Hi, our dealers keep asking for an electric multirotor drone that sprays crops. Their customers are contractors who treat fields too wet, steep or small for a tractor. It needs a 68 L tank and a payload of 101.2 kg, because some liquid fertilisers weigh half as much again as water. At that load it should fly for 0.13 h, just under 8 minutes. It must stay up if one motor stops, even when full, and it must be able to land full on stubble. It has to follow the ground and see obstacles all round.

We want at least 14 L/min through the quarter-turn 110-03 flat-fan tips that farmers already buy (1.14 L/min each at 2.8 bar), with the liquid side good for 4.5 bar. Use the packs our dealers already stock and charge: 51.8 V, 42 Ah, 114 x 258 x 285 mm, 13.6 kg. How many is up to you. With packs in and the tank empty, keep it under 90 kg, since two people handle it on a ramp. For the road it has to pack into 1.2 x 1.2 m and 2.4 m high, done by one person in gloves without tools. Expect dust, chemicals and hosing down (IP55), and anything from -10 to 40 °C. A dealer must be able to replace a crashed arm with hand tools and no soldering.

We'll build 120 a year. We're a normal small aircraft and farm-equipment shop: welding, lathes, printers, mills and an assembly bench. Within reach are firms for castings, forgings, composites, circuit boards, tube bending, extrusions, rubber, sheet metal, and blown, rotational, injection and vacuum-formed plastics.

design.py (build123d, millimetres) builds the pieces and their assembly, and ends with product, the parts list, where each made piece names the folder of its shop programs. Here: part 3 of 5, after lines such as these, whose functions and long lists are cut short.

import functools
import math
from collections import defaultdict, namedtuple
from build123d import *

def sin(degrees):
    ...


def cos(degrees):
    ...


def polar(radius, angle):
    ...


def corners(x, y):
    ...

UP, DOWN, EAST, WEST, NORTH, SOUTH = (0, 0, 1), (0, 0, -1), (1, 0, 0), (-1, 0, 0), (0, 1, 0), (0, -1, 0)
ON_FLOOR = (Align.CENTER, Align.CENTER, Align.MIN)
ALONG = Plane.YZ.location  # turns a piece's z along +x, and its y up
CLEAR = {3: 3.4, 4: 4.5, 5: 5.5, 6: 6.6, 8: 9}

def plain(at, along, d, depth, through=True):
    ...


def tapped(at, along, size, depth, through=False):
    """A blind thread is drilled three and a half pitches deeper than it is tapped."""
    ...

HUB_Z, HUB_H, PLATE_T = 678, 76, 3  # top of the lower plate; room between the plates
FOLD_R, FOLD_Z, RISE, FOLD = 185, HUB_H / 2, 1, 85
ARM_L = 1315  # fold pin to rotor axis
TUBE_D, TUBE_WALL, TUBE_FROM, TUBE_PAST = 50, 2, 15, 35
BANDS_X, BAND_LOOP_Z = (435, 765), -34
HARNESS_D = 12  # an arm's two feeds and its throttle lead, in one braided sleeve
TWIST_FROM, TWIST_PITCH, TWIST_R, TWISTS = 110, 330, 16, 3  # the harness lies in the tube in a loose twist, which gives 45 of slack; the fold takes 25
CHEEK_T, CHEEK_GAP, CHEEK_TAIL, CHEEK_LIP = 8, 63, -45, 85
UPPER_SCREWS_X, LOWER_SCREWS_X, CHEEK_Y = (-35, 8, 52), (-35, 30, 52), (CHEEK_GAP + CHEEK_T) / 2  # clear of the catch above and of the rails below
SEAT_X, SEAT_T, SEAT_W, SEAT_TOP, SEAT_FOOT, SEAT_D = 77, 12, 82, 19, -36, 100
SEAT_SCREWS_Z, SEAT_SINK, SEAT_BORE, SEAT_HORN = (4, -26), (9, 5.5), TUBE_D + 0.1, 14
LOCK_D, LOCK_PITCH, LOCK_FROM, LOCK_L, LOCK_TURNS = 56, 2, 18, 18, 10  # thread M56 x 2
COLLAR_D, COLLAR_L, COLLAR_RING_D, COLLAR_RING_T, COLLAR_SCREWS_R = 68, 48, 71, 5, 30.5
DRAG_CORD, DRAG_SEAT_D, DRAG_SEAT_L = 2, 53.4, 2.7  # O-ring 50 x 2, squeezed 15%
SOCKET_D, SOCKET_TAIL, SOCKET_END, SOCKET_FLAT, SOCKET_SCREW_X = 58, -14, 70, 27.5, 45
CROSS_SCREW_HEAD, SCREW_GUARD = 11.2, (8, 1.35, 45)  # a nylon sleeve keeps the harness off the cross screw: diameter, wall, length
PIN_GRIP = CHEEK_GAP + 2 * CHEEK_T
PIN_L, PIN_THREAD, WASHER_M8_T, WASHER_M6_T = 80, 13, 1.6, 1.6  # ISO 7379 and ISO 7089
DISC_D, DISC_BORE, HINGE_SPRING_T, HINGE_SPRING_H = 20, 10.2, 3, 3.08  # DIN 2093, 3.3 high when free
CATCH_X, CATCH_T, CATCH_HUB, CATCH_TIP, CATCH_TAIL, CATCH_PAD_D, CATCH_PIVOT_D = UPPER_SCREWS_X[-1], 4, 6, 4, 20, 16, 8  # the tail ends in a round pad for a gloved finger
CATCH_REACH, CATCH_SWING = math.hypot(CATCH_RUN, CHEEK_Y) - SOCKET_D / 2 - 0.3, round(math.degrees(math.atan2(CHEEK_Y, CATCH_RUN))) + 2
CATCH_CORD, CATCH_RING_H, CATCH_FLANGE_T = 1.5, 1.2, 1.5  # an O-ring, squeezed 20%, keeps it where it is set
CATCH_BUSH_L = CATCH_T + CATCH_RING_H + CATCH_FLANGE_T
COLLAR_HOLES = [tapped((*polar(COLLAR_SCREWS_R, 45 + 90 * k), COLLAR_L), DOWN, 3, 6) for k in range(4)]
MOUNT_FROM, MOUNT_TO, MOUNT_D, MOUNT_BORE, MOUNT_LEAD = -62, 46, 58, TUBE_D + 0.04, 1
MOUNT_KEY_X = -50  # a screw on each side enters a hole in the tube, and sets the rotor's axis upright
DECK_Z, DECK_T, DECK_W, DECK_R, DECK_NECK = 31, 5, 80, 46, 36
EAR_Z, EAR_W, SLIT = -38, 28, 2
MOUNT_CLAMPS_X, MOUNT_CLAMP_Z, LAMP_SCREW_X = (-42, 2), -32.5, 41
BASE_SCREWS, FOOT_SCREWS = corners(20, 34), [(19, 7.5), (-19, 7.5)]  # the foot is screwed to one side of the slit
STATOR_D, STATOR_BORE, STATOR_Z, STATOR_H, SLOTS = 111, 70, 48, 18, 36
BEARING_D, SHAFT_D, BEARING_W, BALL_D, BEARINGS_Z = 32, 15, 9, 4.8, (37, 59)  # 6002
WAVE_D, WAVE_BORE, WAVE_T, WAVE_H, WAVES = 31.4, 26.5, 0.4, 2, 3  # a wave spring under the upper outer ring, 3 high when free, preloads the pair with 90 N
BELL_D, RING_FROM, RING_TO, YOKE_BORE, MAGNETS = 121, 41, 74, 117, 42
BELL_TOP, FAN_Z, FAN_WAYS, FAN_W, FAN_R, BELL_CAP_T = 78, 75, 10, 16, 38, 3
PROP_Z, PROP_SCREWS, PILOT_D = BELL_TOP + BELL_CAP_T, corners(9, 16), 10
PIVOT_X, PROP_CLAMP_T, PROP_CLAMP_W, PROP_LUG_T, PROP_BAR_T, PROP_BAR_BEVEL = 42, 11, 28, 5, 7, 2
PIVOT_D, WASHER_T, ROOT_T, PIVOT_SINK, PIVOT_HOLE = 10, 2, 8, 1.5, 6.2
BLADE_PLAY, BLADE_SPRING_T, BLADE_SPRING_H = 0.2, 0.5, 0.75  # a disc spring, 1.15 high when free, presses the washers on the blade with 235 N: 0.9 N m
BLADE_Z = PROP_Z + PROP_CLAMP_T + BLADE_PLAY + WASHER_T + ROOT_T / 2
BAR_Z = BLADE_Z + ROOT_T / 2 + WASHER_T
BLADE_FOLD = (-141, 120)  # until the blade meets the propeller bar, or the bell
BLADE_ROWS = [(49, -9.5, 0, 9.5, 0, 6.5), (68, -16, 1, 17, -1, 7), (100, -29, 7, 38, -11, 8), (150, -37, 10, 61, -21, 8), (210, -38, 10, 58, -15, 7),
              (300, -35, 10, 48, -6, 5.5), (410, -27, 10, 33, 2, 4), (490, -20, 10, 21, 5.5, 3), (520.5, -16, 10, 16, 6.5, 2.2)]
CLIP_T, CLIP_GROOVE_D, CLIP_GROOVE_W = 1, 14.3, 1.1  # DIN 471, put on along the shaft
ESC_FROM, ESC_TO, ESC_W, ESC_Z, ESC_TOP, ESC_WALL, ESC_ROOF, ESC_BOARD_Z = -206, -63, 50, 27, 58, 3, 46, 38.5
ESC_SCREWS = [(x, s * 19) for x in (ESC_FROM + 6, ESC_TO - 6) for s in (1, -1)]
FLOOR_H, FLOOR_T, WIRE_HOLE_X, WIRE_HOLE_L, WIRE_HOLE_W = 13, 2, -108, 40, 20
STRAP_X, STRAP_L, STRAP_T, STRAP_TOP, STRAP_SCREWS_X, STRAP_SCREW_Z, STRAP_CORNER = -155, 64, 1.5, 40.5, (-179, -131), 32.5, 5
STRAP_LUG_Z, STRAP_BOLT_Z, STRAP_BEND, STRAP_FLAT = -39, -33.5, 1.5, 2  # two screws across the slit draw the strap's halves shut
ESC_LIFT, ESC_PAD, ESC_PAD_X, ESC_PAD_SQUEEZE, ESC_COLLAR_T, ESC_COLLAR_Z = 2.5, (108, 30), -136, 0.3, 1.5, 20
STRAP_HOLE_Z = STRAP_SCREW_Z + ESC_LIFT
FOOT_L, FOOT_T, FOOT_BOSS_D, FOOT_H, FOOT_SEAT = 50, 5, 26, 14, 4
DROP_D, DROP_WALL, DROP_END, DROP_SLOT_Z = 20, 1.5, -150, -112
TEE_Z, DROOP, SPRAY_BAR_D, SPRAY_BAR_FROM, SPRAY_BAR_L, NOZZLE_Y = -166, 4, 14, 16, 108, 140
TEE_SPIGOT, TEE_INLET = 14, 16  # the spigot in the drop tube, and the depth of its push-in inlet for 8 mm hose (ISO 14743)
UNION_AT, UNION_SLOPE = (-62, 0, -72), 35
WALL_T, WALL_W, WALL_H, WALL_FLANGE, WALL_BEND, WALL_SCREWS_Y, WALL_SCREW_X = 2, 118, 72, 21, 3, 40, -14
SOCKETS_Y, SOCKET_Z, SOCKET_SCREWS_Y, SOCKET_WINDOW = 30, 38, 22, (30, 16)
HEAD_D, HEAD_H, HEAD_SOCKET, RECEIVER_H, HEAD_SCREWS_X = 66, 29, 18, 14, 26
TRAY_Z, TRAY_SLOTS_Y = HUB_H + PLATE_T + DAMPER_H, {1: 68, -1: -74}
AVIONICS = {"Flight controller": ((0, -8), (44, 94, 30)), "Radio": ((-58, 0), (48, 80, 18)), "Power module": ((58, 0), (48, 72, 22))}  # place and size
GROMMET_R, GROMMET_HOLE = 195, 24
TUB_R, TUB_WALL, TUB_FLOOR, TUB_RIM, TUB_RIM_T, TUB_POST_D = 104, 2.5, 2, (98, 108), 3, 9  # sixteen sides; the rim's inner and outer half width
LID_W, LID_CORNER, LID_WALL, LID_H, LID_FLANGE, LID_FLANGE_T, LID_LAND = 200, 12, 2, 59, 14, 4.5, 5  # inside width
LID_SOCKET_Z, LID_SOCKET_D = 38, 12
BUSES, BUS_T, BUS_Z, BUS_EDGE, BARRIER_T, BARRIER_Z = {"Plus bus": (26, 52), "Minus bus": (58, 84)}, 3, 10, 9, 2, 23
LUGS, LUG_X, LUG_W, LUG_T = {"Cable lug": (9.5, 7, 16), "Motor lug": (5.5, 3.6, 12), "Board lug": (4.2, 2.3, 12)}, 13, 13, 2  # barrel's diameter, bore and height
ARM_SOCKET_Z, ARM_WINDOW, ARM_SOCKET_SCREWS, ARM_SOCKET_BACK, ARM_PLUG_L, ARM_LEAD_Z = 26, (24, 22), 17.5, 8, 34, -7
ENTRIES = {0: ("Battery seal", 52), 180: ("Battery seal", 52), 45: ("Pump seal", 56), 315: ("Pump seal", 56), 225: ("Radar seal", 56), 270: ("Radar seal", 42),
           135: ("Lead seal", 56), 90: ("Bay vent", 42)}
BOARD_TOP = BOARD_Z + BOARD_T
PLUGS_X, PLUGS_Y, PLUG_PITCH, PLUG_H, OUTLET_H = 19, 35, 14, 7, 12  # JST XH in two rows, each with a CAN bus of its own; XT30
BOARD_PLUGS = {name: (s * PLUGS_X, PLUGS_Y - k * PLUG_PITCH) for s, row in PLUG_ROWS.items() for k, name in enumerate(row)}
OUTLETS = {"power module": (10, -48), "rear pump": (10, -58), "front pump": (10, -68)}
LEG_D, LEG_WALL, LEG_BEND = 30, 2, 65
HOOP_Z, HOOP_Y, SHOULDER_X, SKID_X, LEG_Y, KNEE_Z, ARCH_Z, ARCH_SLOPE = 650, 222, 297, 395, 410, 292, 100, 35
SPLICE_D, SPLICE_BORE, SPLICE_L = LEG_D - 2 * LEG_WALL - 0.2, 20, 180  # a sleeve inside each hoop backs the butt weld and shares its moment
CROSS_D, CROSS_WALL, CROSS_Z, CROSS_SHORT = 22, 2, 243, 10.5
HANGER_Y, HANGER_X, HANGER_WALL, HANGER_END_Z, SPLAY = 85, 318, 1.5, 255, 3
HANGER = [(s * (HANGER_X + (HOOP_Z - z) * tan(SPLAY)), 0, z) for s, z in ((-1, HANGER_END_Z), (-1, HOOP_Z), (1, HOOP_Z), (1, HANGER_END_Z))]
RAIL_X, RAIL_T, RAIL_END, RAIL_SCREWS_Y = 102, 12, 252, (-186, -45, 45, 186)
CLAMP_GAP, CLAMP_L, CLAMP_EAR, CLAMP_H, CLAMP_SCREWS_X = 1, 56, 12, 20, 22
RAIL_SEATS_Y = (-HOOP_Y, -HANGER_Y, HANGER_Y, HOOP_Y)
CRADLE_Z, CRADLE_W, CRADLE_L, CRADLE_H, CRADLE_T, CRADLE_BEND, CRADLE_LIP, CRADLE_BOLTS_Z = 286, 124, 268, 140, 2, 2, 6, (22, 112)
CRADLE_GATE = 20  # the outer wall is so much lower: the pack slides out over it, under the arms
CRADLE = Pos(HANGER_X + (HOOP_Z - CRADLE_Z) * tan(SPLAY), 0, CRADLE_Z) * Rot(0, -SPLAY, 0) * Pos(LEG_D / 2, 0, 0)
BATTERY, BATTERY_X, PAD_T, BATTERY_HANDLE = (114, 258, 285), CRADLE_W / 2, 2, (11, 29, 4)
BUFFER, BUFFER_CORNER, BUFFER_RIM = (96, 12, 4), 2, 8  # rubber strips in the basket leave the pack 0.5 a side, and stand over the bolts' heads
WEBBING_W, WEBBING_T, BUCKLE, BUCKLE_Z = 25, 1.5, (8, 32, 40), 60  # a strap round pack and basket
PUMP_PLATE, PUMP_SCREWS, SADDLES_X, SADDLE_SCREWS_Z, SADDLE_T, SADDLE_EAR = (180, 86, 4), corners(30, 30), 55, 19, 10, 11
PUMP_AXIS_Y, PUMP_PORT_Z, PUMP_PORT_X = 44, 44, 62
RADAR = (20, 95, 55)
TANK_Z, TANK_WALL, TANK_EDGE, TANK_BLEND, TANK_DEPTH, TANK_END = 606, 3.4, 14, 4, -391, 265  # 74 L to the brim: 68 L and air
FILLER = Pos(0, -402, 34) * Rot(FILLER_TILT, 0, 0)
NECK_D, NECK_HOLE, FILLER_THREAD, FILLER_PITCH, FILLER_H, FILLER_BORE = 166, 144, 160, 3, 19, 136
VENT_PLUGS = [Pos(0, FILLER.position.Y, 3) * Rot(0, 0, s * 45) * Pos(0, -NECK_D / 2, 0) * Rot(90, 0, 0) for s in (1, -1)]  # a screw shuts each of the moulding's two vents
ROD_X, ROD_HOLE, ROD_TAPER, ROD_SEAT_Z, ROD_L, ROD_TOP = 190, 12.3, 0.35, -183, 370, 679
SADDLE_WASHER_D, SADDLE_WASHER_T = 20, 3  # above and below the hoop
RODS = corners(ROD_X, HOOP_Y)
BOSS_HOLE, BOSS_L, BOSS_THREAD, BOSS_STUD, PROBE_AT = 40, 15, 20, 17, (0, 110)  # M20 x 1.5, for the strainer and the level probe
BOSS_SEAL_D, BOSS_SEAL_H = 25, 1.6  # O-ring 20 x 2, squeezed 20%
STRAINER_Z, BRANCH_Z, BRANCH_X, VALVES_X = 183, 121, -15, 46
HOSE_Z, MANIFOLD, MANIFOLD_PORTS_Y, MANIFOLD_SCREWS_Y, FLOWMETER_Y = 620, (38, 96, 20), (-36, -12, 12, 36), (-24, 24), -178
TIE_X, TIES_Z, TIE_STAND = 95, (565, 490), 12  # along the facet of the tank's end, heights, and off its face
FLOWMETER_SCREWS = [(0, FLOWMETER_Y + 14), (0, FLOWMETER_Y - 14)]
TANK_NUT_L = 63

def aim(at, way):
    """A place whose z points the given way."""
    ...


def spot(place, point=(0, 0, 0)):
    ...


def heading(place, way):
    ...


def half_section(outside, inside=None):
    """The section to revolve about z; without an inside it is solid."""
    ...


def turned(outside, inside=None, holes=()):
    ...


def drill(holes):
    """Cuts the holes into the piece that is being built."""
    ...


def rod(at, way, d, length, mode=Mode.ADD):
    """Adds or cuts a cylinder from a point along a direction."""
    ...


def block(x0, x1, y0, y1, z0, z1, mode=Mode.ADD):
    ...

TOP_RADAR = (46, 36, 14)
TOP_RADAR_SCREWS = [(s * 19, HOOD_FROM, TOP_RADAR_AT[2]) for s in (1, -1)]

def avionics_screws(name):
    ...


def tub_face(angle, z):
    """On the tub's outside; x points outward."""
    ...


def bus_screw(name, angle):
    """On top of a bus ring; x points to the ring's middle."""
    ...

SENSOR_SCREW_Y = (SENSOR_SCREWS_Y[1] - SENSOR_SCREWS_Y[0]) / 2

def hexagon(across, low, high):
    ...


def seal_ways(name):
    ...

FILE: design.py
# ================================================================ bought units
def make_arm_tube():
    """Roll-wrapped carbon tube, as its supplier cuts and drills it."""
    with BuildPart() as tube:
        rod((TUBE_FROM, 0, 0), EAST, TUBE_D, ARM_L + TUBE_PAST - TUBE_FROM)
        rod((TUBE_FROM, 0, 0), EAST, TUBE_D - 2 * TUBE_WALL, ARM_L + TUBE_PAST, Mode.SUBTRACT)
        rod((SOCKET_SCREW_X, 0, -TUBE_D), UP, 5.1, 2 * TUBE_D, Mode.SUBTRACT)
        rod((ARM_L + MOUNT_KEY_X, -TUBE_D, 0), NORTH, 4.05, 2 * TUBE_D, Mode.SUBTRACT)
        with BuildSketch():
            with Locations((ARM_L + WIRE_HOLE_X, 0)):
                SlotOverall(WIRE_HOLE_L, WIRE_HOLE_W)
        extrude(amount=TUBE_D, mode=Mode.SUBTRACT)
    return tube.part


def make_stator():
    with BuildPart() as stator:
        with BuildSketch(Plane.XY.offset(STATOR_Z)):
            Circle(STATOR_D / 2)
            with PolarLocations(STATOR_D / 2 - 6, SLOTS, 180 / SLOTS):
                Rectangle(14, 1.6, mode=Mode.SUBTRACT)
            Circle(STATOR_BORE / 2, mode=Mode.SUBTRACT)
        extrude(amount=STATOR_H)
        with Locations((0, 0, STATOR_Z)):
            Cone(STATOR_BORE / 2 + 0.5, STATOR_BORE / 2, 0.5, align=ON_FLOOR, mode=Mode.SUBTRACT)
        with PolarLocations(47.5, SLOTS):
            with Locations((0, 0, STATOR_Z + STATOR_H / 2 - 0.5)):
                Box(12, 6.4, STATOR_H + 6)  # the coils
    return stator.part


def make_magnet_ring():
    with BuildPart() as ring:
        revolve(half_section([(BELL_D / 2 - 1, RING_FROM), (BELL_D / 2, RING_FROM + 1), (BELL_D / 2, RING_TO)], [(YOKE_BORE / 2, RING_FROM), (YOKE_BORE / 2, RING_TO - 0.5), (YOKE_BORE / 2 + 0.5, RING_TO)]), Axis.Z)
        with PolarLocations(STATOR_D / 2 + 2, MAGNETS):
            with Locations((0, 0, STATOR_Z + STATOR_H / 2)):
                Box(3, 6.8, STATOR_H + 2)
    return ring.part


def airfoil(radius, y0, z0, y1, z1, thick):
    nose, chord = Vector(radius - PIVOT_X, y0, z0), Vector(0, y1 - y0, z1 - z0)
    lift = Vector(0, z0 - z1, y1 - y0).normalized()
    camber = 0.03 * chord.length * (radius > 90)
    stations = [(1, 0.08), (0.8, 0.27), (0.55, 0.44), (0.3, 0.5), (0.12, 0.41), (0.03, 0.24)]  # part of the chord, part of the thickness
    points = [nose + chord * u + lift * (4 * camber * u * (1 - u) + s * v * thick) for s, (u, v) in [*((1, p) for p in stations), (0, (0, 0)), *((-1, p) for p in stations[::-1])]]
    return Face(Wire([Edge.make_spline(points, parameters=list(range(len(points)))), Edge.make_line(points[-1], points[0])]))


def make_blade(hand):
    """Origin: its pivot. hand 1 turns clockwise from above, -1 the other way."""
    with BuildPart() as blade:
        loft([airfoil(*row) for row in BLADE_ROWS])
        Cylinder(13, ROOT_T)
        Cylinder(PIVOT_D / 2 + 0.05, ROOT_T, mode=Mode.SUBTRACT)
        if hand < 0:
            mirror(about=Plane.XZ, mode=Mode.REPLACE)
    return blade.part


def make_controller_board():
    with BuildPart() as board:
        block(-190, -80, -19, 19, ESC_BOARD_Z, 40)
        with Locations(*[(-180 + 11 * k, y, 40) for k in range(6) for y in (-10, 10)]):
            Box(9, 12, 3, align=ON_FLOOR)  # transistors
        block(-186, -118, -17, 17, 43, ESC_ROOF)  # heat spreader
        for y in (-11, 0, 11):
            rod((-186, y, 34), EAST, 9.5, 30)  # capacitors
    return board.part


def make_lamp():
    """Origin: on the mount's end, z outward."""
    with BuildPart() as lamp:
        revolve(half_section([(TUBE_D / 2 - 0.6, -10), (TUBE_D / 2 - 0.1, -9.5), (TUBE_D / 2 - 0.1, 0), (26, 0), (26, 12), (23, 14), (22, 26), (18, 32), (10, 35)]), Axis.Z)
        block(-8, 8, -34, -20, 0.5, 12)
        for s in (1, -1):
            rod((s * TUBE_D / 2, 0, LAMP_SCREW_X - MOUNT_TO), (-s, 0, 0), 3, 7, Mode.SUBTRACT)
    return lamp.part


def make_nozzle_tee():
    """Origin: where the bars' axes meet. The anti-drip valve hangs below."""
    neck = DROP_END - TEE_Z
    with BuildPart() as tee:
        revolve(half_section([(9, -50), (9, -46), (4.5, -46), (4.5, -40), (11, -38), (14, -32), (14, -19), (12, -18), (12, neck), (DROP_D / 2 - DROP_WALL, neck), (DROP_D / 2 - DROP_WALL, neck + TEE_SPIGOT)]), Axis.Z)
        with Locations((0, 0, -26)):
            Box(36, 4, 12)
        for s in (1, -1):
            way = Vector(0, s * cos(DROOP), -sin(DROOP))
            rod((0, 0, 0), way, 19, 52)
            rod(way * SPRAY_BAR_FROM, way, SPRAY_BAR_D + 0.1, 40, Mode.SUBTRACT)
        for s in (1, -1):
            rod((0, 0, 0), (0, s * cos(DROOP), -sin(DROOP)), 7, 20, Mode.SUBTRACT)
        rod((0, 0, -6), UP, 6, 40, Mode.SUBTRACT)
        rod((0, 0, neck + TEE_SPIGOT), DOWN, 8, TEE_INLET, Mode.SUBTRACT)
    return tee.part


def make_nozzle_body():
    """Origin: the elbow; the bar comes from -y."""
    way = Vector(0, -cos(DROOP), sin(DROOP))
    with BuildPart() as body:
        rod(way * -6, way, 19, 48)
        rod((0, 0, 0), DOWN, 16, 26)
        rod(way * (NOZZLE_Y - SPRAY_BAR_FROM - SPRAY_BAR_L), way, SPRAY_BAR_D + 0.1, 40, Mode.SUBTRACT)
        rod((0, 0, 0), way, 7, 20, Mode.SUBTRACT)
        rod((0, 0, 5), DOWN, 8, 31, Mode.SUBTRACT)
    return body.part


def make_nozzle_cap():
    """A quarter-turn cap with its 110-03 flat-fan tip."""
    with BuildPart() as cap:
        revolve(half_section([(4, -44), (6, -40), (6, -38), (12, -38), (15, -32), (15, -17), (13, -14)], [(0.6, -44), (0.6, -41), (4, -38), (4, -26), (8, -26), (8, -14)]), Axis.Z)
        with PolarLocations(18, 2, 90):
            with Locations((0, 0, -28)):
                Box(10, 4, 16)
        with PolarLocations(15, 2):
            with Locations((0, 0, -24)):
                Box(5, 10, 12)
    return cap.part


def make_hose_band():
    with BuildPart() as band:
        with BuildSketch(Plane.YZ):
            Circle(TUBE_D / 2 + 2)
            with Locations((0, BAND_LOOP_Z)):
                Circle(8)
                Circle(6.5, mode=Mode.SUBTRACT)
            with Locations((0, TUBE_D / 2 + 3)):
                Rectangle(9, 6)
            Circle(TUBE_D / 2, mode=Mode.SUBTRACT)
        extrude(amount=4.5, both=True)
    return band.part


def make_hose_union():
    return turned([(6, -18), (7.5, -16), (7.5, -4), (5.5, -3), (5.5, 3), (7.5, 4), (7.5, 16), (6, 18)], [(4, -18), (4, 18)])


def make_fitting(hose):
    """A straight push-in fitting with an M10 x 1 stud."""
    with BuildPart() as fitting:
        revolve(half_section([(5, -6), (5, 0), (hose / 2 + 2.5, 0), (hose / 2 + 2.5, 17), (hose / 2 + 1, 17), (hose / 2 + 1, 19), (hose / 2 + 2.5, 19), (hose / 2 + 2.5, 20)]), Axis.Z)
        hexagon(hose + 6, 0, 7)
        rod((0, 0, -6), UP, 6.5, 26, Mode.SUBTRACT)
        rod((0, 0, 4), UP, hose, 16, Mode.SUBTRACT)
    return fitting.part


def cased(size, holes, radius=3):
    """A sealed box, standing on z = 0, with tapped holes."""
    with BuildPart() as box:
        Box(*size, align=ON_FLOOR)
        fillet(box.edges().filter_by(Axis.Z), radius)
        chamfer(box.faces().sort_by(Axis.Z)[-1].edges(), 1.5)
        drill(holes)
    return box.part


UNIT_HOLES = {name: [tapped((0, y - AVIONICS[name][0][1], 0), UP, 3, 6) for _, y in avionics_screws(name)] for name in AVIONICS}
UNIT_HOLES |= {
    "Top radar": [tapped((x, -TOP_RADAR[1] / 2, TOP_RADAR[2] / 2), NORTH, 3, 7) for x, _, _ in TOP_RADAR_SCREWS],
    "Receiver": [tapped((s * HEAD_SCREWS_X, 0, 0), UP, 3, 6) for s in (1, -1)],
    "Radar": [tapped((0, s * SENSOR_SCREW_Y, 0), EAST, 4, 8) for s in (1, -1)],
    "Altitude radar": [tapped((0, s * SENSOR_SCREW_Y, 0), DOWN, 4, 7) for s in (1, -1)],
    "Camera": [tapped((0, s * SENSOR_SCREW_Y, 0), DOWN, 4, 7) for s in (1, -1)],
    "Side radar": [tapped((s * CLAMP_SCREWS_X, CLAMP_GAP / 2, 0), NORTH, 5, 14) for s in (1, -1)],
    "Pump": [tapped((x, 0, z), NORTH, 4, 8, True) for x, z in PUMP_SCREWS],
    "Flowmeter": [tapped((x, y - FLOWMETER_Y, 0), DOWN, 4, 7) for x, y in FLOWMETER_SCREWS],
}


def make_avionics(name):
    width, length, height = AVIONICS[name][1]
    with BuildPart() as unit:
        add(cased((width, length, height - 6), UNIT_HOLES[name]))
        if name == "Flight controller":
            block(-19, 19, -19, 19, height - 6, height + 8)
        else:
            with Locations(*[(6 * k, 0, height - 6) for k in range(-3, 4)]):
                Box(2, length - 14, 6, align=ON_FLOOR)
    return unit.part


def make_receiver():
    return turned([(HEAD_D / 2, 0), (HEAD_D / 2, RECEIVER_H - 4), (HEAD_D / 2 - 2, RECEIVER_H - 1), (HEAD_D / 2 - 8, RECEIVER_H)], holes=UNIT_HOLES["Receiver"])


def make_radar():
    """Origin: between its screws; it looks along +x."""
    deep, wide, high = RADAR
    with BuildPart() as radar:
        with BuildSketch(Plane.YZ):
            with Locations((0, -3)):
                RectangleRounded(wide, high, 4)
        extrude(amount=4)
        with BuildSketch(Plane.YZ.offset(4)):
            with Locations((0, -3)):
                RectangleRounded(wide - 14, high - 3, 5)
        extrude(amount=deep - 4)
        chamfer(radar.faces().sort_by(Axis.X)[-1].edges(), 2)
        drill(UNIT_HOLES["Radar"])
    return radar.part


def make_altitude_radar():
    with BuildPart() as radar:
        for z, size, deep in ((0, (44, 56), 8), (-8, (60, 78), 5), (-13, (54, 70), 12)):
            with BuildSketch(Plane.XY.offset(z)):
                RectangleRounded(*size, 5)
            extrude(amount=-deep)
        chamfer(radar.faces().sort_by(Axis.Z)[0].edges(), 2)
        drill(UNIT_HOLES["Altitude radar"])
    return radar.part


def make_camera():
    """In its tilt bracket, with a lamp on each side; it looks along +x and down."""
    with BuildPart() as camera:
        block(-14, 14, -30, 30, -12, 0)
        with BuildSketch(Plane.XZ):
            Polygon((-20, -12), (-20, -60), (4, -60), (24, -28), (20, -12), align=None)
        extrude(amount=49, both=True)
        fillet(camera.edges().filter_by(Axis.Y), 2)
        for y, d, length in ((0, 24, 9), (32, 18, 4), (-32, 18, 4)):
            rod((13, y, -43), (cos(32), 0, -sin(32)), d, length)
        drill(UNIT_HOLES["Camera"])
    return camera.part


def make_side_radar():
    """With a saddle for a landing tube, which runs along z."""
    with BuildPart() as radar:
        block(-CLAMP_L / 2, CLAMP_L / 2, CLAMP_GAP / 2, 22, -RAIL_T / 2, RAIL_T / 2)
        with BuildSketch(Plane.XZ.offset(-22)):
            RectangleRounded(CLAMP_L, 56, 5)
        extrude(amount=-16)
        Cylinder(LEG_D / 2, 60, mode=Mode.SUBTRACT)
        drill(UNIT_HOLES["Side radar"])
    return radar.part


def make_whip_antenna():
    """Origin: on the wall; x outward."""
    with BuildPart() as whip:
        rod((-7, 0, 0), EAST, 6, 7)
        rod((0, 0, 0), EAST, 10, 26)
        with Locations((26, 0, 0)):
            Sphere(6.5)
            Cone(5.5, 4, 125, align=ON_FLOOR)
    return whip.part


def make_status_lamp():
    return turned([(3, -WALL_T), (3, 0), (5, 0), (5, 10), (3, 12)])


def make_battery():
    wide, long, high = BATTERY
    with BuildPart() as pack:
        for z, inset, deep in ((0, 1.5, high - 36), (high - 36, 0, 36)):
            with BuildSketch(Plane.XY.offset(z)):
                RectangleRounded(wide - 2 * inset, long - 2 * inset, 8)
            extrude(amount=deep)
        chamfer(pack.faces().sort_by(Axis.Z)[-1].edges(), 3)
        for s in (1, -1):
            face = Plane.XZ.offset(s * (long / 2 - 1.5))
            with BuildSketch(face):
                with Locations((0, 125)):
                    RectangleRounded(80, 190, 10)
                with Locations(*[(0, 160 + 14 * k) for k in range(4)]):
                    SlotOverall(56, 5, mode=Mode.SUBTRACT)
            extrude(amount=-s * 1.5, mode=Mode.SUBTRACT)
        with BuildSketch(Plane.XY.offset(high)):
            with Locations((20, 0)):
                RectangleRounded(56, 130, 10)
        extrude(amount=-30, mode=Mode.SUBTRACT)
        block(*BATTERY_HANDLE[:2], -66, 66, high - 8, high + BATTERY_HANDLE[2])
        with Locations((0, -98, high)):
            Box(50, 22, 3, align=ON_FLOOR)  # charge lamps
    return pack.part


def make_battery_strap():
    """As drawn tight round basket and pack, with its cam buckle on the outer wall."""
    top, half, (near, far, proud) = CRADLE_T + PAD_T + BATTERY[2], BATTERY[0] / 2, BATTERY_HANDLE
    over = [(half, top - 3), (half - 3, top), (far, top + proud), (near, top + proud), (3 - half, top), (-half, top - 3)]
    with BuildPart() as strap:
        with BuildSketch(Plane.XZ):
            taut = Polygon((0, 0), (CRADLE_W, 0), (CRADLE_W, CRADLE_H - CRADLE_GATE), *[(BATTERY_X + x, z) for x, z in over], (0, CRADLE_H), align=None)
            offset(amount=WEBBING_T)
            add(taut, mode=Mode.SUBTRACT)
        extrude(amount=WEBBING_W / 2, both=True)
        with Locations((CRADLE_W, 0, BUCKLE_Z)):
            Box(*BUCKLE, align=(Align.MIN, Align.CENTER, Align.CENTER))
    return strap.part


def make_battery_socket():
    """Origin: on the wall's face; x outward."""
    wide, high = SOCKET_WINDOW
    with BuildPart() as socket:
        for x, size, deep in ((-10, (wide - 0.6, high - 0.6), 10), (0, (54, 26), 3), (3, (36, 22), 26)):
            with BuildSketch(Plane.YZ.offset(x)):
                RectangleRounded(*size, 3)
            extrude(amount=deep)
        block(13, 29, -15, 15, -8, 8, Mode.SUBTRACT)
        for s in (1, -1):
            rod((0, s * SOCKET_SCREWS_Y, 0), EAST, CLEAR[3], 3, Mode.SUBTRACT)
    return socket.part


def make_battery_plug():
    with BuildPart() as plug:
        block(13, 29, -15, 15, -8, 8)
        with BuildSketch(Plane.YZ.offset(29)):
            RectangleRounded(36, 22, 5)
        extrude(amount=26)
        with BuildSketch(Plane.YZ.offset(55)):
            RectangleRounded(28, 17, 6)
        extrude(amount=10)
    return plug.part


def keyed(by, x):
    """The section of an arm's connector, across the x axis: the tub's window, grown by so much, with its two lower corners cut."""
    with BuildSketch(Plane.YZ.offset(x)) as section:
        Rectangle(ARM_WINDOW[0] + 2 * by, ARM_WINDOW[1] + 2 * by)
        chamfer(section.vertices().group_by(Axis.Y)[0], 4)
        fillet(section.vertices().group_by(Axis.Y)[-1], 3 + by)
    return section.sketch


def make_motor_socket():
    """Origin: on the tub's outside; x outward. Its flange has a seal of its own."""
    with BuildPart() as socket:
        extrude(keyed(-0.3, 0), ARM_SOCKET_BACK, dir=WEST)
        with BuildSketch(Plane.YZ):
            RectangleRounded(ARM_WINDOW[0] + 8, 2 * ARM_SOCKET_SCREWS + 10, 5)
        extrude(amount=3)
        extrude(keyed(2, 0), 20, dir=EAST)
        extrude(keyed(0, 20), 12, dir=WEST, mode=Mode.SUBTRACT)
        for s in (1, -1):
            rod((0, 0, s * ARM_SOCKET_SCREWS), EAST, CLEAR[3], 3, Mode.SUBTRACT)
    return socket.part


def make_motor_plug():
    with BuildPart() as plug:
        extrude(keyed(0, 20), 12, dir=WEST)
        extrude(keyed(2, 20), 10, dir=EAST)
        rod((21, 0, ARM_LEAD_Z), EAST, HARNESS_D + 3, ARM_PLUG_L - 21)  # grips the harness
        block(12, 29, -4, 4, ARM_WINDOW[1] / 2 + 2, ARM_WINDOW[1] / 2 + 5)  # latch
    return plug.part


def make_canopy_socket():
    """Origin: on the lid's outside; z outward."""
    return turned([(LID_SOCKET_D / 2, -10), (LID_SOCKET_D / 2, 0), (9, 0), (9, 3), (6, 3), (6, 13)], [(0, -10), (0, 5), (4, 5), (4, 13)])


def make_canopy_plug():
    return turned([(4, 5), (4, 13), (7.5, 13), (7.5, 32), (5.5, 38)])


def make_lead_plug():
    """A sealed plug and socket in a pump's lead."""
    return turned([(5, -24), (7.5, -16), (7.5, -4), (9, -4), (9, 4), (7.5, 4), (7.5, 16), (5, 24)], [(3.5, -24), (3.5, 24)])


def make_cable_tie():
    """Round a pump's lead and the signal lead beside it, on a mount whose foot faces -y."""
    with BuildPart() as tie:
        with BuildSketch():
            SlotCenterPoint((-2.5, 0), (0, 0), 9.4)
            with Locations((6.5, 0)):
                Rectangle(5, 5)
            with Locations((-2.5, -TIE_STAND)):
                Rectangle(8, TIE_STAND - 4, align=(Align.CENTER, Align.MIN))
            SlotCenterPoint((-2.5, 0), (0, 0), 7, mode=Mode.SUBTRACT)
        extrude(amount=2.4, both=True)
        with Locations((-2.5, 1 - TIE_STAND, 0)):
            Box(19, 2, 13)
    return tie.part


def make_pump():
    """Origin: the middle of its foot, which faces -y. Liquid comes in at +x and leaves at -x."""
    y = PUMP_AXIS_Y
    with BuildPart() as pump:
        block(-42, 42, 0, 8, -42, 38)
        block(-22, 22, 8, y, -40, 36)
        rod((0, y, -74), UP, 66, 84)
        for z, size, deep in ((10, 70, 50), (60, 46, 14), (74, 30, 5)):
            with BuildSketch(Plane.XY.offset(z)):
                with Locations((0, y)):
                    RectangleRounded(size, size, 9)
            extrude(amount=deep)
        with Locations(*[(u, y + v, 60) for u, v in corners(28, 28)]):
            Cylinder(3.5, 3, align=ON_FLOOR)
        rod((-PUMP_PORT_X, y, PUMP_PORT_Z), EAST, 21, 2 * PUMP_PORT_X)
        rod((-PUMP_PORT_X, y, PUMP_PORT_Z), EAST, 12, 2 * PUMP_PORT_X, Mode.SUBTRACT)
        rod((0, y, -74), UP, 10.1, 106, Mode.SUBTRACT)
        rod((0, y, -60), UP, 46, 52, Mode.SUBTRACT)
        rod((0, y, 8), UP, 36, 18, Mode.SUBTRACT)
        drill(UNIT_HOLES["Pump"])
    return pump.part


def make_pump_rotor():
    with BuildPart() as rotor:
        rod((0, PUMP_AXIS_Y, -72), UP, 10, 103.9)
        rod((0, PUMP_AXIS_Y, -58), UP, 45, 48)
        rod((2.5, PUMP_AXIS_Y, 12), UP, 28, 10)  # the eccentric
    return rotor.part


STRAINER_NECK = TANK_Z + TANK_DEPTH - BOSS_L - STRAINER_Z


def make_strainer():
    with BuildPart() as strainer:
        for x, d, length in ((-67, 30, 50), (-17, 33, 34), (17, 30, 46), (63, 22, 8)):
            rod((x, 0, 0), EAST, d, length)
        rod((0, 0, 0), UP, 28, STRAINER_NECK)
        rod((0, 0, STRAINER_NECK), UP, BOSS_THREAD, BOSS_STUD)
        rod((BRANCH_X, 0, 0), DOWN, 22, 24)
        rod((-63, 0, 0), EAST, 22, 122, Mode.SUBTRACT)
        rod((0, 0, 0), UP, 14, 40, Mode.SUBTRACT)
        rod((BRANCH_X, 0, 0), DOWN, 16, 24, Mode.SUBTRACT)
    return strainer.part


BRANCH_TOP = STRAINER_Z - 24 - BRANCH_Z


def make_branch():
    with BuildPart() as branch:
        rod((-27, 0, 0), EAST, 19, 54)
        rod((-36, 0, 0), EAST, 16, 72)
        rod((BRANCH_X, 0, 0), UP, 18, BRANCH_TOP)
        rod((BRANCH_X, 0, BRANCH_TOP), UP, 16, 10)
        rod((-36, 0, 0), EAST, 12, 72, Mode.SUBTRACT)
        rod((BRANCH_X, 0, 0), UP, 11, 60, Mode.SUBTRACT)
    return branch.part


def make_valve():
    """Origin: on its axis, level with its inlet at -x; the coil hangs below."""
    with BuildPart() as valve:
        revolve(half_section([(16, -41), (17, -40), (17, -20), (21, -18), (21, -11), (18, -11), (18, 11), (12, 13), (12, 30), (9, 33)]), Axis.Z)
        rod((0, 0, 0), WEST, 22, VALVES_X - 27)
        rod((0, 0, 22), EAST, 19, 24)
        rod((-8, 0, 0), WEST, 16, 20, Mode.SUBTRACT)
        rod((0, 0, 0), WEST, 10, 10, Mode.SUBTRACT)
        rod((0, 0, -6), UP, 11, 35, Mode.SUBTRACT)
        rod((0, 0, 22), EAST, 12, 24, Mode.SUBTRACT)
    return valve.part


FLOWMETER_IN_Z, FLOWMETER_OUT_Z = -34, HOSE_Z - HUB_Z + PLATE_T


def make_flowmeter():  # hangs from z = 0
    with BuildPart() as meter:
        with BuildSketch():
            RectangleRounded(40, 48, 8)
        extrude(amount=FLOWMETER_OUT_Z - 10)
        rod((-48, 0, FLOWMETER_IN_Z), EAST, 19, 96)
        rod((0, 0, FLOWMETER_OUT_Z), NORTH, 19, 40)
        rod((-48, 0, FLOWMETER_IN_Z), EAST, 12, 96, Mode.SUBTRACT)
        rod((0, 0, FLOWMETER_OUT_Z), NORTH, 12, 40, Mode.SUBTRACT)
        rod((0, 0, FLOWMETER_OUT_Z - 7), UP, 14, FLOWMETER_IN_Z - FLOWMETER_OUT_Z + 14, Mode.SUBTRACT)
        drill(UNIT_HOLES["Flowmeter"])
    return meter.part


def make_level_probe():
    with BuildPart() as probe:
        revolve(half_section([(4, -340), (4, -BOSS_STUD), (BOSS_THREAD / 2, -BOSS_STUD), (BOSS_THREAD / 2, 0)]), Axis.Z)
        hexagon(27, 0, 8)
    return probe.part


def make_filler_basket():
    r = FILLER_BORE / 2
    return turned([(r - 16, -62), (r - 0.5, 0), (r - 0.5, FILLER_H - 2), (r + 2.8, FILLER_H - 2), (r + 2.8, FILLER_H - 0.5)],
                  [(0, -62), (0, -61), (r - 16.8, -61), (r - 1.5, 0), (r - 1.5, FILLER_H - 0.5)], [plain((*polar(r, a), -62), UP, 8, 1) for r in (20, 38) for a in range(0, 360, 45)])


# ================================================================ where each copy goes, and how it gets there
places, bodies, joins, joints, stops, drives, cables, order = defaultdict(list), defaultdict(list, airframe=[]), [], [], [], [], [], []
HUB, TANK = Pos(0, 0, HUB_Z), Pos(0, 0, TANK_Z)
FLIP = Rot(180, 0, 0)

LID_SOCKET = HUB * aim((0, LID_W / 2 + LID_WALL, HUB_H + PLATE_T + LID_SOCKET_Z), NORTH)


def listed(vector):
    return [round(v, 5) for v in vector]


def put(piece, place, body="airframe"):
    places[piece].append(place)
    bodies[body].append(f"{piece}-{len(places[piece])}")
    return bodies[body][-1]


def step(steps, copies, place=None, way=UP, travel=60):
    """The copies come in from the given way, as seen from place."""
    copies = [copies] if isinstance(copies, str) else copies
    steps.append({"put": copies, "from": listed(heading(place, way)), "travel": travel} if place else {"put": copies})


def fit(steps, piece, place, body="airframe", way=UP, travel=60):
    """One copy that comes in from a way of its own."""
    copy = put(piece, place, body)
    step(steps, copy, place if steps else None, way, travel)
    return copy


def drive_in(steps, piece, seats, body="airframe"):
    """Screws or nuts, each along its own z; those that point the same way go in one step."""
    ways, copies = defaultdict(list), [put(piece, seat, body) for seat in seats]
    for copy, seat in zip(copies, seats):
        ways[tuple(listed(heading(seat, UP)))].append(copy)
    length = float(piece.rpartition("x")[2]) if "x" in piece else 14
    steps += [{"put": some, "from": list(way), "travel": length + 1} for way, some in ways.items()]
    return copies


def with_nuts(piece, place, nuts):
    """The steps that press self-clinching nuts into a sheet."""
    steps = []
    sheet = fit(steps, piece, place)
    joins.extend([fit(steps, f"Clinch nut M{size}", place * at, travel=4), sheet, "press"] for size, at in nuts)
    return steps


def group(name, steps):
    order.append({"group": name, "steps": steps})
    return "@" + name


def cable(d, finish, *points):
    """points: (body, place, point, direction)."""
    cables.append({"d": d, "finish": finish, "through": [[body, listed(spot(place, at)), listed(heading(place, way).normalized())] for body, place, at, way in points]})


def run(place, *points, body="airframe"):
    return [(body, place, at, way) for at, way in points]


def twisted(angle):
    """A wire's way along the tube, starting at an angle round it."""
    lean = 2 * math.pi * TWIST_R / TWIST_PITCH
    return [((TWIST_FROM + TWIST_PITCH * k / 4, *polar(TWIST_R, angle + 90 * k)), (1, *polar(lean, angle + 90 * k + 90))) for k in range(4 * TWISTS + 1)]


WORLD = Location()


def board_plug(name):
    return run(HUB, ((*BOARD_PLUGS[name], BOARD_TOP + PLUG_H), UP))


def outlet(name, way):
    return run(HUB, ((*OUTLETS[name], BOARD_TOP + OUTLET_H), way))


def lug_place(bus, angle):
    return HUB * bus_screw(bus, angle)


def into_lug(name, bus, angle):
    return run(lug_place(bus, angle), ((LUG_X, 0, LUGS[name][2]), DOWN))


def seal_place(bay):
    return HUB * tub_face(bay, ENTRIES[bay][1]) * Pos(-TUB_WALL, 0, 0) * Rot(0, 0, 180) * ALONG


def way_out(bay, hole):
    """Through a hole of its own in the bay's seal; at the four corners, on down through a grommet."""
    x, y, _ = seal_ways(ENTRIES[bay][0])[hole]
    down = run(HUB * Rot(0, 0, bay), *[((GROMMET_R + y, -x, z), DOWN) for z in (2, -PLATE_T - 2)])
    return run(seal_place(bay), ((x, y, 3), DOWN), ((x, y, -TUB_WALL - 2), DOWN)) + down * bool(bay % 90)


def from_board(name, bay, hole):
    """From its plug, in an arch under the tray, out of the bay."""
    way = spot(seal_place(bay)) - spot(HUB, BOARD_PLUGS[name])
    way = Vector(way.X, way.Y).normalized()
    return board_plug(name) + run(HUB, (Vector(*BOARD_PLUGS[name], BOARD_TOP + PLUG_H + 15) + way * 16, way)) + way_out(bay, hole)


def off_tray(t, x, y, slot_x):
    """From a unit's rear (t = 1) or front face, down through the tray's slot."""
    lean = (slot_x - x) / 40
    return run(HUB, ((x, y, TRAY_Z + 14), (lean, t, 0.1)), ((slot_x, TRAY_SLOTS_Y[t], TRAY_Z), (0.3 * lean, 0.1 * t, -1)))


def unit_end(name, t):
    (_, y), (_, length, _) = AVIONICS[name]
    return y + t * length / 2


def backward(points):
    return [(body, place, at, -Vector(way)) for body, place, at, way in points[::-1]]


def bolt_lugs(steps, piece, angles):
    seats = [lug_place(bus, angle) for bus in BUSES for angle in angles]
    step(steps, [put(piece, seat) for seat in seats], WORLD, UP, 70)
    drive_in(steps, "Terminal screw", [seat * Pos(0, 0, LUG_T) for seat in seats])


def build_motor(n, pod, rotor):
    """Each bearing is pressed on by its inner ring alone."""
    arm, spinning, steps, turning = f"arm {n}", f"rotor {n}", [], []
    base = fit(steps, "Motor base", pod, arm)
    stator = fit(steps, "Stator", pod, arm, travel=30)
    fit(steps, "Wave spring", pod * Pos(0, 0, BEARINGS_Z[1] - WAVE_H), arm, travel=15)
    bell = fit(turning, "Bell", rotor, spinning)
    shaft = fit(turning, "Motor shaft", rotor, spinning)
    magnets = fit(turning, "Magnet ring", rotor, spinning, DOWN, 45)
    lower, upper = ([put("Bearing outer ring", pod * Pos(0, 0, z), arm), put("Bearing inner ring", rotor * Pos(0, 0, z), spinning)] for z in BEARINGS_Z)
    step(turning, upper, pod, DOWN, 40)
    step(steps, group(f"bell {n}", turning), pod)
    fit(steps, "Bearing spacer", rotor * Pos(0, 0, BEARINGS_Z[0] + BEARING_W), spinning, DOWN, 30)
    step(steps, lower, pod, DOWN, 20)
    fit(steps, "Shaft clip", rotor * Pos(0, 0, BEARINGS_Z[0] - CLIP_T), spinning, DOWN, 10)
    mount = fit(steps, "Motor mount", pod, arm, DOWN, 20)
    drive_in(steps, "Cap screw M4x12", [pod * Pos(x, y, DECK_Z - DECK_T) * FLIP for x, y in BASE_SCREWS], arm)
    joins.extend([[stator, base, "glue"], [lower[0], base, "glue"], [shaft, bell, "press"], [magnets, bell, "press"], [magnets, bell, "glue"], [lower[1], shaft, "press"], [upper[1], shaft, "press"]])
    joints.append({"name": spinning, "type": "hinge", "on": arm, "moves": spinning, "at": listed(spot(pod, (0, 0, STATOR_Z))), "axis": listed(heading(pod, UP))})
    # 95 rpm/V gives 0.1 N m/A: 80 A rated, 150 A peak; 3300 rpm. The hover asks 8.3 N m with 68 L aboard, falling to 4.5 as the tank empties; at 181.6 kg it starts from 10.3.
    drives.append({"joint": spinning, "by": [stator, magnets], "rated": 8, "peak": 15, "speed": 19800})
    return group(f"motor {n}", steps), mount


def build_propeller(n, rotor, steps):
    spinning, clockwise, bushed = f"rotor {n}", n % 2, []
    pivots = [rotor * Rot(0, 0, turn) * Pos(PIVOT_X, 0, 0) for turn in (0, 180)]
    fit(steps, "Bell cap", rotor * Pos(0, 0, BELL_TOP), spinning, travel=15)
    clamp = fit(bushed, "Propeller clamp", rotor * Pos(0, 0, PROP_Z), spinning)
    joins.extend([fit(bushed, "Pivot bush", pivot * Pos(0, 0, PROP_Z), spinning, DOWN, 30), clamp, "press"] for pivot in pivots)
    step(steps, group(f"propeller clamp {n}", bushed), rotor, UP, 15)
    drive_in(steps, "Cap screw M5x16", [rotor * Pos(x, y, PROP_Z + PROP_LUG_T) for x, y in PROP_SCREWS], spinning)
    for letter, pivot in zip("ab", pivots):
        name, seat = f"blade {n}{letter}", pivot * Pos(0, 0, PROP_Z + PROP_CLAMP_T + BLADE_PLAY)
        fit(steps, "Blade spring", seat * FLIP, spinning, DOWN, 20)
        washer = fit(steps, "Blade washer", seat, spinning, travel=20)
        blade = fit(steps, "Blade CW" if clockwise else "Blade CCW", pivot * Pos(0, 0, BLADE_Z), name, travel=20)
        fit(steps, "Blade washer", pivot * Pos(0, 0, BAR_Z - WASHER_T), spinning, travel=15)
        joints.append({"name": name, "type": "hinge", "on": spinning, "moves": name, "at": listed(spot(pivot, (0, 0, BLADE_Z))), "axis": listed(heading(pivot, UP)),
                       "range": list(BLADE_FOLD) if clockwise else [-BLADE_FOLD[1], -BLADE_FOLD[0]], "holds_by": [washer, blade]})
    fit(steps, "Propeller bar", rotor * Pos(0, 0, BAR_Z), spinning, travel=15)
    drive_in(steps, "Cap screw M6x16", [pivot * Pos(0, 0, BAR_Z + PROP_BAR_T - PIVOT_SINK) for pivot in pivots], spinning)


def build_controller(n, pod):
    arm, steps, lifted = f"arm {n}", [], pod * Pos(0, 0, ESC_LIFT)
    case = fit(steps, "Controller case", lifted, arm)
    joins.append([fit(steps, "Controller board", lifted, arm, DOWN, 30), case, "glue"])  # it is potted; the resin is not drawn
    floor = fit(steps, "Controller floor", lifted, arm, DOWN, 15)
    drive_in(steps, "Button screw M3x8", [lifted * Pos(x, y, ESC_Z - FLOOR_T) * FLIP for x, y in ESC_SCREWS], arm)
    joins.append([fit(steps, "Controller pad", pod, arm, DOWN, 20), floor, "glue"])
    return group(f"controller {n}", steps)


def build_nozzles(n, pod):
    arm, steps = f"arm {n}", []
    foot = fit(steps, "Nozzle foot", pod * Pos(0, 0, EAR_Z), arm)
    drop = fit(steps, "Drop tube", pod * Pos(0, 0, DROP_END), arm, DOWN, 15)
    ring = fit(steps, "Ear clamp", pod * Pos(0, 0, DROP_END + 2), arm, DOWN, 15)
    tee = fit(steps, "Nozzle tee", pod * Pos(0, 0, TEE_Z), arm, DOWN, 20)
    joins.extend([[drop, foot, "glue"], [tee, drop, "crimp"], [ring, drop, "crimp"]])
    for turn in (0, 180):
        side, way = pod * Pos(0, 0, TEE_Z) * Rot(0, 0, turn), Vector(0, cos(DROOP), -sin(DROOP))
        bar = fit(steps, "Spray bar", side * aim(way * SPRAY_BAR_FROM, way), arm, travel=40)
        nozzle = [put(piece, side * Pos(way * NOZZLE_Y), arm) for piece in ("Nozzle body", "Nozzle cap")]
        step(steps, nozzle, side, way, 30)
        joins.extend([[bar, tee, "glue"], [nozzle[0], bar, "glue"]])
    return group(f"nozzles {n}", steps)


def build_arm(n, angle, blades):
    """One arm with its root bracket, ready to be screwed between the hub plates."""
    body, lock, steps = f"arm {n}", f"collar {n}", []
    root = HUB * Rot(0, 0, angle) * Pos(FOLD_R, 0, FOLD_Z)
    arm = root * Rot(0, -RISE, 0)
    pod = arm * Pos(ARM_L, 0, 0)
    rotor = pod * Rot(0, 0, blades - angle)

    tube = fit(steps, "Arm tube", arm, body)
    fit(steps, "Screw guard", arm * Pos(SOCKET_SCREW_X, 0, -SCREW_GUARD[2] / 2), body, WEST, 40)
    socket = fit(steps, "Root socket", arm * ALONG, body, DOWN, 60)
    joins.append([tube, socket, "glue"])
    drive_in(steps, "Cross screw M5x60", [arm * Pos(SOCKET_SCREW_X, 0, SOCKET_D / 2)], body)  # a shear pin behind the bond, set in the same epoxy
    for s in (1, -1):
        joins.append([fit(steps, "Hinge bush", arm * aim((0, s * SOCKET_FLAT, 0), (0, s, 0)), body, travel=30), socket, "press"])

    seat_face, sleeve = arm * Pos(SEAT_X + SEAT_T, 0, 0) * ALONG, []
    fit(sleeve, "Lock collar", seat_face, lock)
    drag = fit(sleeve, "Drag ring", seat_face * Pos(0, 0, COLLAR_L - DRAG_SEAT_L / 2), lock, travel=6)
    fit(sleeve, "Collar ring", seat_face * Pos(0, 0, COLLAR_L), lock, travel=6)
    drive_in(sleeve, "Button screw M3x10", [seat_face * Pos(*hole.at[:2], COLLAR_L + COLLAR_RING_T) for hole in COLLAR_HOLES], lock)

    cheeks = [root * Pos(0, y, 0) * Plane.XZ.location for y in (CHEEK_GAP / 2 + CHEEK_T, -CHEEK_GAP / 2)]
    jaws = [fit(steps, "Cheek", cheek, way=way, travel=20) for cheek, way in zip(cheeks, (DOWN, UP))]
    fit(steps, "Hinge spring", cheeks[0] * FLIP, travel=5)
    fit(steps, "Hinge bolt", cheeks[0] * FLIP * Pos(0, 0, HINGE_SPRING_H), travel=PIN_L + PIN_THREAD + 2)
    fit(steps, "Washer M8", cheeks[0] * Pos(0, 0, PIN_GRIP), travel=14)
    drive_in(steps, "Lock nut M8", [cheeks[0] * Pos(0, 0, PIN_GRIP + WASHER_M8_T)])
    seat = fit(steps, "Lock seat", arm * Pos(SEAT_X, 0, 0) * ALONG, way=SOUTH, travel=80)
    drive_in(steps, "Cap screw M5x16", [arm * aim((SEAT_X + SEAT_T - SEAT_SINK[1], s * CHEEK_Y, z), EAST) for s in (1, -1) for z in SEAT_SCREWS_Z])
    joins.append([fit(steps, "Lock sleeve", seat_face * Pos(0, 0, LOCK_FROM), body, travel=ARM_L), tube, "glue"])
    step(steps, group(lock, sleeve), arm, EAST, ARM_L)
    for x in BANDS_X:
        joins.append([fit(steps, "Hose band", arm * Pos(x, 0, 0), body, EAST, ARM_L + 50 - x), tube, "clamp"])

    motor, mount = build_motor(n, pod, rotor)
    step(steps, motor, arm, EAST, 110)
    fit(steps, "Lamp", pod * Pos(MOUNT_TO, 0, 0) * ALONG, body, travel=15)
    drive_in(steps, "Button screw M3x8", [pod * aim((LAMP_SCREW_X, s * MOUNT_D / 2, 0), (0, s, 0)) for s in (1, -1)], body)
    drive_in(steps, "Button screw M4x6", [pod * aim((MOUNT_KEY_X, s * MOUNT_D / 2, 0), (0, s, 0)) for s in (1, -1)], body)
    drive_in(steps, "Cap screw M4x25", [pod * aim((x, -EAR_W / 2, MOUNT_CLAMP_Z), SOUTH) for x in MOUNT_CLAMPS_X], body)
    step(steps, build_controller(n, pod), arm, UP, 60)
    straps = [fit(steps, "Controller strap", pod * Pos(STRAP_X, 0, 0) * Rot(0, 0, turn), body, SOUTH, 30) for turn in (0, 180)]
    drive_in(steps, "Button screw M3x5", [pod * aim((x, s * (ESC_W / 2 + STRAP_T), STRAP_HOLE_Z), (0, s, 0)) for s in (1, -1) for x in STRAP_SCREWS_X], body)
    for piece, s in (("Cap screw M3x10", -1), ("Lock nut M3", 1)):
        drive_in(steps, piece, [pod * aim((x, s * (SLIT / 2 + STRAP_T), STRAP_BOLT_Z), (0, s, 0)) for x in STRAP_SCREWS_X], body)
    joins.extend([holder, tube, "clamp"] for holder in (mount, *straps))
    step(steps, build_nozzles(n, pod), arm, DOWN, 20)
    drive_in(steps, "Cap screw M4x12", [pod * Pos(x, y, EAR_Z - FOOT_T) * FLIP for x, y in FOOT_SCREWS], body)
    hose_way = (cos(UNION_SLOPE), 0, -sin(UNION_SLOPE))
    fit(steps, "Hose union", pod * aim(UNION_AT, hose_way), body, DOWN, 10)  # it hangs between two lengths of hose
    build_propeller(n, rotor, steps)

    fold = {"name": f"fold {n}", "type": "hinge", "on": "airframe", "moves": body, "at": listed(spot(arm)), "axis": listed(heading(arm, SOUTH)),
            "range": [0, FOLD], "after": {f"lock {n}": 360 * LOCK_TURNS}, "holds_by": [jaws[0], f"Hinge bush-{2 * n - 1}"]}
    joints.insert(n - 1, fold)
    joints.append({"name": f"lock {n}", "type": "screw", "on": body, "moves": lock, "at": listed(spot(seat_face)), "axis": listed(heading(arm, EAST)),
                   "pitch": LOCK_PITCH, "range": [0, 360 * LOCK_TURNS], "comes_out": True, "holds_by": [drag, tube]})
    stops.extend([{"joint": fold["name"], "at": 0, "between": [tube, seat]}, {"joint": fold["name"], "at": FOLD, "between": [socket, "Upper plate-1"]}])

    # In the bay, the feeds and the throttle lead run to the arm's socket.
    s, t, wide = math.copysign(1, cos(angle)), math.copysign(1, sin(angle)), abs(cos(angle)) > 0.5
    bay, face, pads = HUB * Rot(0, 0, angle), HUB * tub_face(angle, ARM_SOCKET_Z), ESC_BOARD_Z + ESC_LIFT
    for bus, colour, y, arch in (("Plus bus", "red", -4, ((48, 11, 42), WEST)), ("Minus bus", "black", 5, ((72, 13, 41.5), (-1, 0.65, 0)))):
        cable(5.5, f"{colour} rubber", *run(face, ((-ARM_SOCKET_BACK, y, 5), (-1, 0.3, 0.25))), *run(bay, arch), *into_lug("Motor lug", bus, angle + 22.5))
    cable(3, "grey rubber", *off_tray(t, s * (19 if wide else 15), unit_end("Flight controller", t), s * (48 if wide else 42)),
          *run(HUB, ((s * 72, t * 48, 64), (s * 0.2, -t * 0.5, -1)) if wide else ((s * 39, t * 69, 52), (-s * 0.1, 0, -1))), *run(face, ((-ARM_SOCKET_BACK, -s * t * 9, 0), EAST)))
    # The harness goes from its plug, under the fold pin and past the cross screw, up the tube; its leads part below the controller. Three phases go on to the stator.
    cable(HARNESS_D, "black rubber", *run(face, ((ARM_PLUG_L, 0, ARM_LEAD_Z), EAST)),
          *run(arm, ((0, 4, -13.5), (1, 0.15, 0.05)), ((SOCKET_SCREW_X, 11.5, -10), (1, 0.12, 0.15)), *twisted(30), body=body), *run(pod, ((-150, 0, -4), EAST), body=body))
    for d, colour, x, y, z in ((5.5, "red", -2, 3, -5), (5.5, "black", -2, -3, -5), (3, "grey", -11, 0, 0)):
        cable(d, f"{colour} rubber", *run(pod, ((-150, y, z), EAST), ((WIRE_HOLE_X + x, y, ESC_COLLAR_Z + 2), UP), ((WIRE_HOLE_X + x, y, pads), UP), body=body))
    for y in (-5.3, 0, 5.3):
        cable(5.2, "black rubber", *run(pod, ((-86, y, pads - 2.6), EAST), ((-64, y, 35.6), EAST), ((-52, y, 35.6), (1, 0, 0.15)), ((-42.5, y, STATOR_Z - 3.5), (0.35, 0, 1)), body=body))
    cable(2.5, "black rubber", *run(pod, ((WIRE_HOLE_X + 12, 0, pads), DOWN), ((WIRE_HOLE_X + 12, 0, 20), DOWN), ((-70, 0, 2), EAST), ((TUBE_PAST + 1, 0, 0), EAST), body=body))
    # The hose: from the manifold over the tank, through a hanging loop that the fold takes up, then under the tube to the nozzles.
    if wide:
        feed = [((s * 23, t * MANIFOLD_PORTS_Y[2], HOSE_Z), (s, 0, 0)), ((s * 70, t * 14, HOSE_Z), (s, t * 0.1, 0)), ((s * 250, t * 115, HOSE_Z), (s, t * 0.4, 0)), ((s * 335, t * 156, 560), (s * 0.4, t * 0.2, -1)),
                ((s * 410, t * 178, 480), (s, t * 0.3, 0))]
    else:
        feed = [((s * 23, t * MANIFOLD_PORTS_Y[3], HOSE_Z), (s, 0, 0)), ((s * 50, t * 38, HOSE_Z), (s, t * 0.2, 0)), ((s * 135, t * 170, HOSE_Z), (s * 0.15, t, 0)), ((s * 142, t * 280, HOSE_Z), (s * 0.2, t, 0)),
                ((s * 165, t * 345, 560), (s * 0.15, t * 0.3, -1)), ((s * 190, t * 415, 490), (s * 0.3, t, 0))]
    cable(8, "white plastic", *run(WORLD, *feed), *run(arm, ((BANDS_X[0] - 90, 0, -125), (0.3, 0, 1)), ((BANDS_X[0] - 20, 0, BAND_LOOP_Z - 3), (1, 0, 0.25)), ((BANDS_X[0] + 15, 0, BAND_LOOP_Z), EAST), ((BANDS_X[1], 0, BAND_LOOP_Z), EAST), body=body),
          *run(pod, ((-200, 0, STRAP_LUG_Z - 7), EAST), (Vector(UNION_AT) - Vector(hose_way) * 20, hose_way), (Vector(UNION_AT) - Vector(hose_way) * 4, hose_way), body=body))
    cable(8, "white plastic", *run(pod, (Vector(UNION_AT) + Vector(hose_way) * 4, hose_way), (Vector(UNION_AT) + Vector(hose_way) * 20, hose_way), ((-9, 0, DROP_SLOT_Z), (0.7, 0, -0.8)),
                                   ((0, 0, DROP_END + TEE_SPIGOT), DOWN), ((0, 0, DROP_END + TEE_SPIGOT - TEE_INLET), DOWN), body=body))
    return group(body, steps)


def build_catch(n, angle, steps):
    """One of the cheek's screws holds its bush."""
    name, pivot = f"catch {n}", HUB * Rot(0, 0, angle) * Pos(FOLD_R + CATCH_X, CHEEK_Y, HUB_H + PLATE_T)
    catch = fit(steps, "Fold catch", pivot, name, travel=10)
    ring = fit(steps, "Catch ring", pivot * Pos(0, 0, CATCH_T + CATCH_RING_H / 2), travel=5)
    fit(steps, "Catch bush", pivot, travel=10)
    drive_in(steps, "Button screw M5x20", [pivot * Pos(0, 0, CATCH_BUSH_L)])
    joints.append({"name": name, "type": "hinge", "on": "airframe", "moves": name, "at": listed(spot(pivot)), "axis": list(UP), "range": [0, CATCH_SWING], "holds_by": [ring, catch]})
    stops.extend({"joint": name, "at": end, "between": [catch, f"Catch pin-{n}"]} for end in (0, CATCH_SWING))


def clamp_on(steps, place, tube, travel=25):
    """A cap and its two screws on a landing tube; place: z along the tube, the cap toward -y."""
    cap = fit(steps, "Clamp cap", place * Pos(0, 0, -RAIL_T / 2), way=SOUTH, travel=travel)
    drive_in(steps, "Cap screw M5x25", [place * aim((s * CLAMP_SCREWS_X, -CLAMP_GAP / 2 - CLAMP_EAR, 0), SOUTH) for s in (1, -1)])
    joins.append([cap, tube, "clamp"])


def build_tank(steps):
    vessel = []
    tank = fit(vessel, "Tank", TANK)
    joins.append([fit(vessel, "Filler neck", TANK * FILLER, travel=10), tank, "weld"])  # spin welds
    for boss in (TANK * Pos(0, 0, TANK_DEPTH), TANK * Pos(*PROBE_AT) * FLIP):
        joins.append([fit(vessel, "Tank boss", boss, way=DOWN, travel=10), tank, "weld"])
        fit(vessel, "Boss seal", boss * Pos(0, 0, BOSS_SEAL_H / 2 - BOSS_L), way=DOWN, travel=5)
    fit(vessel, "Level probe", TANK * Pos(*PROBE_AT, BOSS_L), travel=345)
    drive_in(vessel, "Tapping screw 2.9x9.5", [TANK * plug for plug in VENT_PLUGS])
    step(vessel, [put("Tank sleeve", TANK * Pos(x, y, ROD_SEAT_Z)) for x, y in RODS], WORLD, UP, 190)
    step(vessel, [put("Tank spacer", TANK * Pos(x, y)) for x, y in RODS], WORLD, UP, 30)
    step(vessel, [put("Saddle washer", Pos(x, y, HOOP_Z) * FLIP) for x, y in RODS], WORLD, UP, 10)
    steps.append({"put": [group("tank", vessel)], "path": [[0, 0, -70], [0, 122, 0], [0, 0, -700]]})
    step(steps, [put("Saddle washer", Pos(x, y, HOOP_Z)) for x, y in RODS], WORLD, UP, 10)
    step(steps, [put("Tie rod", Pos(x, y, ROD_TOP)) for x, y in RODS], WORLD, UP, ROD_L + 5)
    step(steps, [put("Tank nut", TANK * Pos(x, y, ROD_SEAT_Z)) for x, y in RODS], WORLD, DOWN, 125)
    step(steps, [put("Lock nut M8", TANK * Pos(x, y, ROD_SEAT_Z - TANK_NUT_L) * FLIP) for x, y in RODS], WORLD, DOWN, 60)
    drive_in(steps, "Lock nut M8", [Pos(x, y, HOOP_Z + LEG_D / 2 + SADDLE_WASHER_T) for x, y in RODS])


def build_undercarriage(steps):
    frame = []
    sides = [fit(frame, "Side frame", WORLD)]
    for s in (-1, 1):
        fit(frame, "Cross tube", Pos(0, s * LEG_Y, CROSS_Z), way=WEST, travel=20)
        fit(frame, "Hoop sleeve", Pos(-SPLICE_L / 2, s * HOOP_Y, HOOP_Z) * ALONG, way=DOWN, travel=SPLICE_L / 2 + 5)
    sides.append(fit(frame, "Side frame", Rot(0, 0, 180), way=EAST, travel=SPLICE_L / 2 + 5))
    joins.extend([[*sides, "weld"], *([f"{piece}-{k}", side, "weld"] for piece in ("Cross tube", "Hoop sleeve") for k in (1, 2) for side in sides)])  # TIG
    step(steps, group("landing frame", frame))
    step(steps, build_hub(), WORLD, UP, 120)

    hangers = [fit(steps, "Battery hanger", Pos(0, s * HANGER_Y, 0), way=DOWN, travel=120) for s in (-1, 1)]
    for hanger, y in zip(hangers, (-HANGER_Y, HANGER_Y)):
        for turn in (0, 180):
            end = Pos(0, y, 0) * Rot(0, 0, turn) * Pos(*HANGER[-1]) * Rot(0, -SPLAY, 0)
            joins.append([fit(steps, "Tube plug", end, way=DOWN, travel=15), hanger, "press"])
    for n, (x, side) in enumerate(zip((RAIL_X, -RAIL_X), sides), 1):
        joins.append([f"Rail-{n}", side, "clamp"])
        for y, tube in zip(RAIL_SEATS_Y, (side, *hangers, side)):
            clamp_on(steps, Pos(x, y, HOOP_Z) * ALONG, tube, 15)

    for turn in (0, 180):
        cradle, basket = Rot(0, 0, turn) * CRADLE, []
        floor = fit(basket, "Cradle floor", cradle)
        wall = fit(basket, "Cradle wall", cradle, way=EAST, travel=140)
        joins.extend([[floor, wall, "weld"], [fit(basket, "Battery pad", cradle * Pos(0, 0, CRADLE_T), travel=CRADLE_H), floor, "glue"]])
        for s in (1, -1):
            for sheet, at, along, way in ((floor, (CRADLE_T, s * 108, CRADLE_H / 2), UP, EAST), (wall, (CRADLE_W - CRADLE_T, s * 62, CRADLE_H - CRADLE_GATE - BUFFER_RIM), NORTH, WEST),
                                          (wall, (BATTERY_X, s * (CRADLE_L / 2 - CRADLE_T), CRADLE_H - BUFFER_RIM), EAST, (0, -s, 0))):
                joins.append([fit(basket, "Battery buffer", cradle * Plane(at, along, way).location, travel=10), sheet, "glue"])
        bolts = [cradle * Pos(0, s * HANGER_Y, z) for s in (1, -1) for z in CRADLE_BOLTS_Z]
        step(steps, [put("Cradle sleeve", bolt * aim((0, 0, 0), WEST)) for bolt in bolts], cradle, EAST, LEG_D + 2)
        step(steps, group(f"cradle at {turn}", basket), cradle, EAST, 30)
        drive_in(steps, "Button screw M6x45", [bolt * aim((CRADLE_T, 0, 0), EAST) for bolt in bolts])
        step(steps, [put("Washer M6", bolt * aim((-LEG_D, 0, 0), WEST)) for bolt in bolts], cradle, WEST, 15)
        drive_in(steps, "Lock nut M6", [bolt * aim((-LEG_D - WASHER_M6_T, 0, 0), WEST) for bolt in bolts])
    return sides
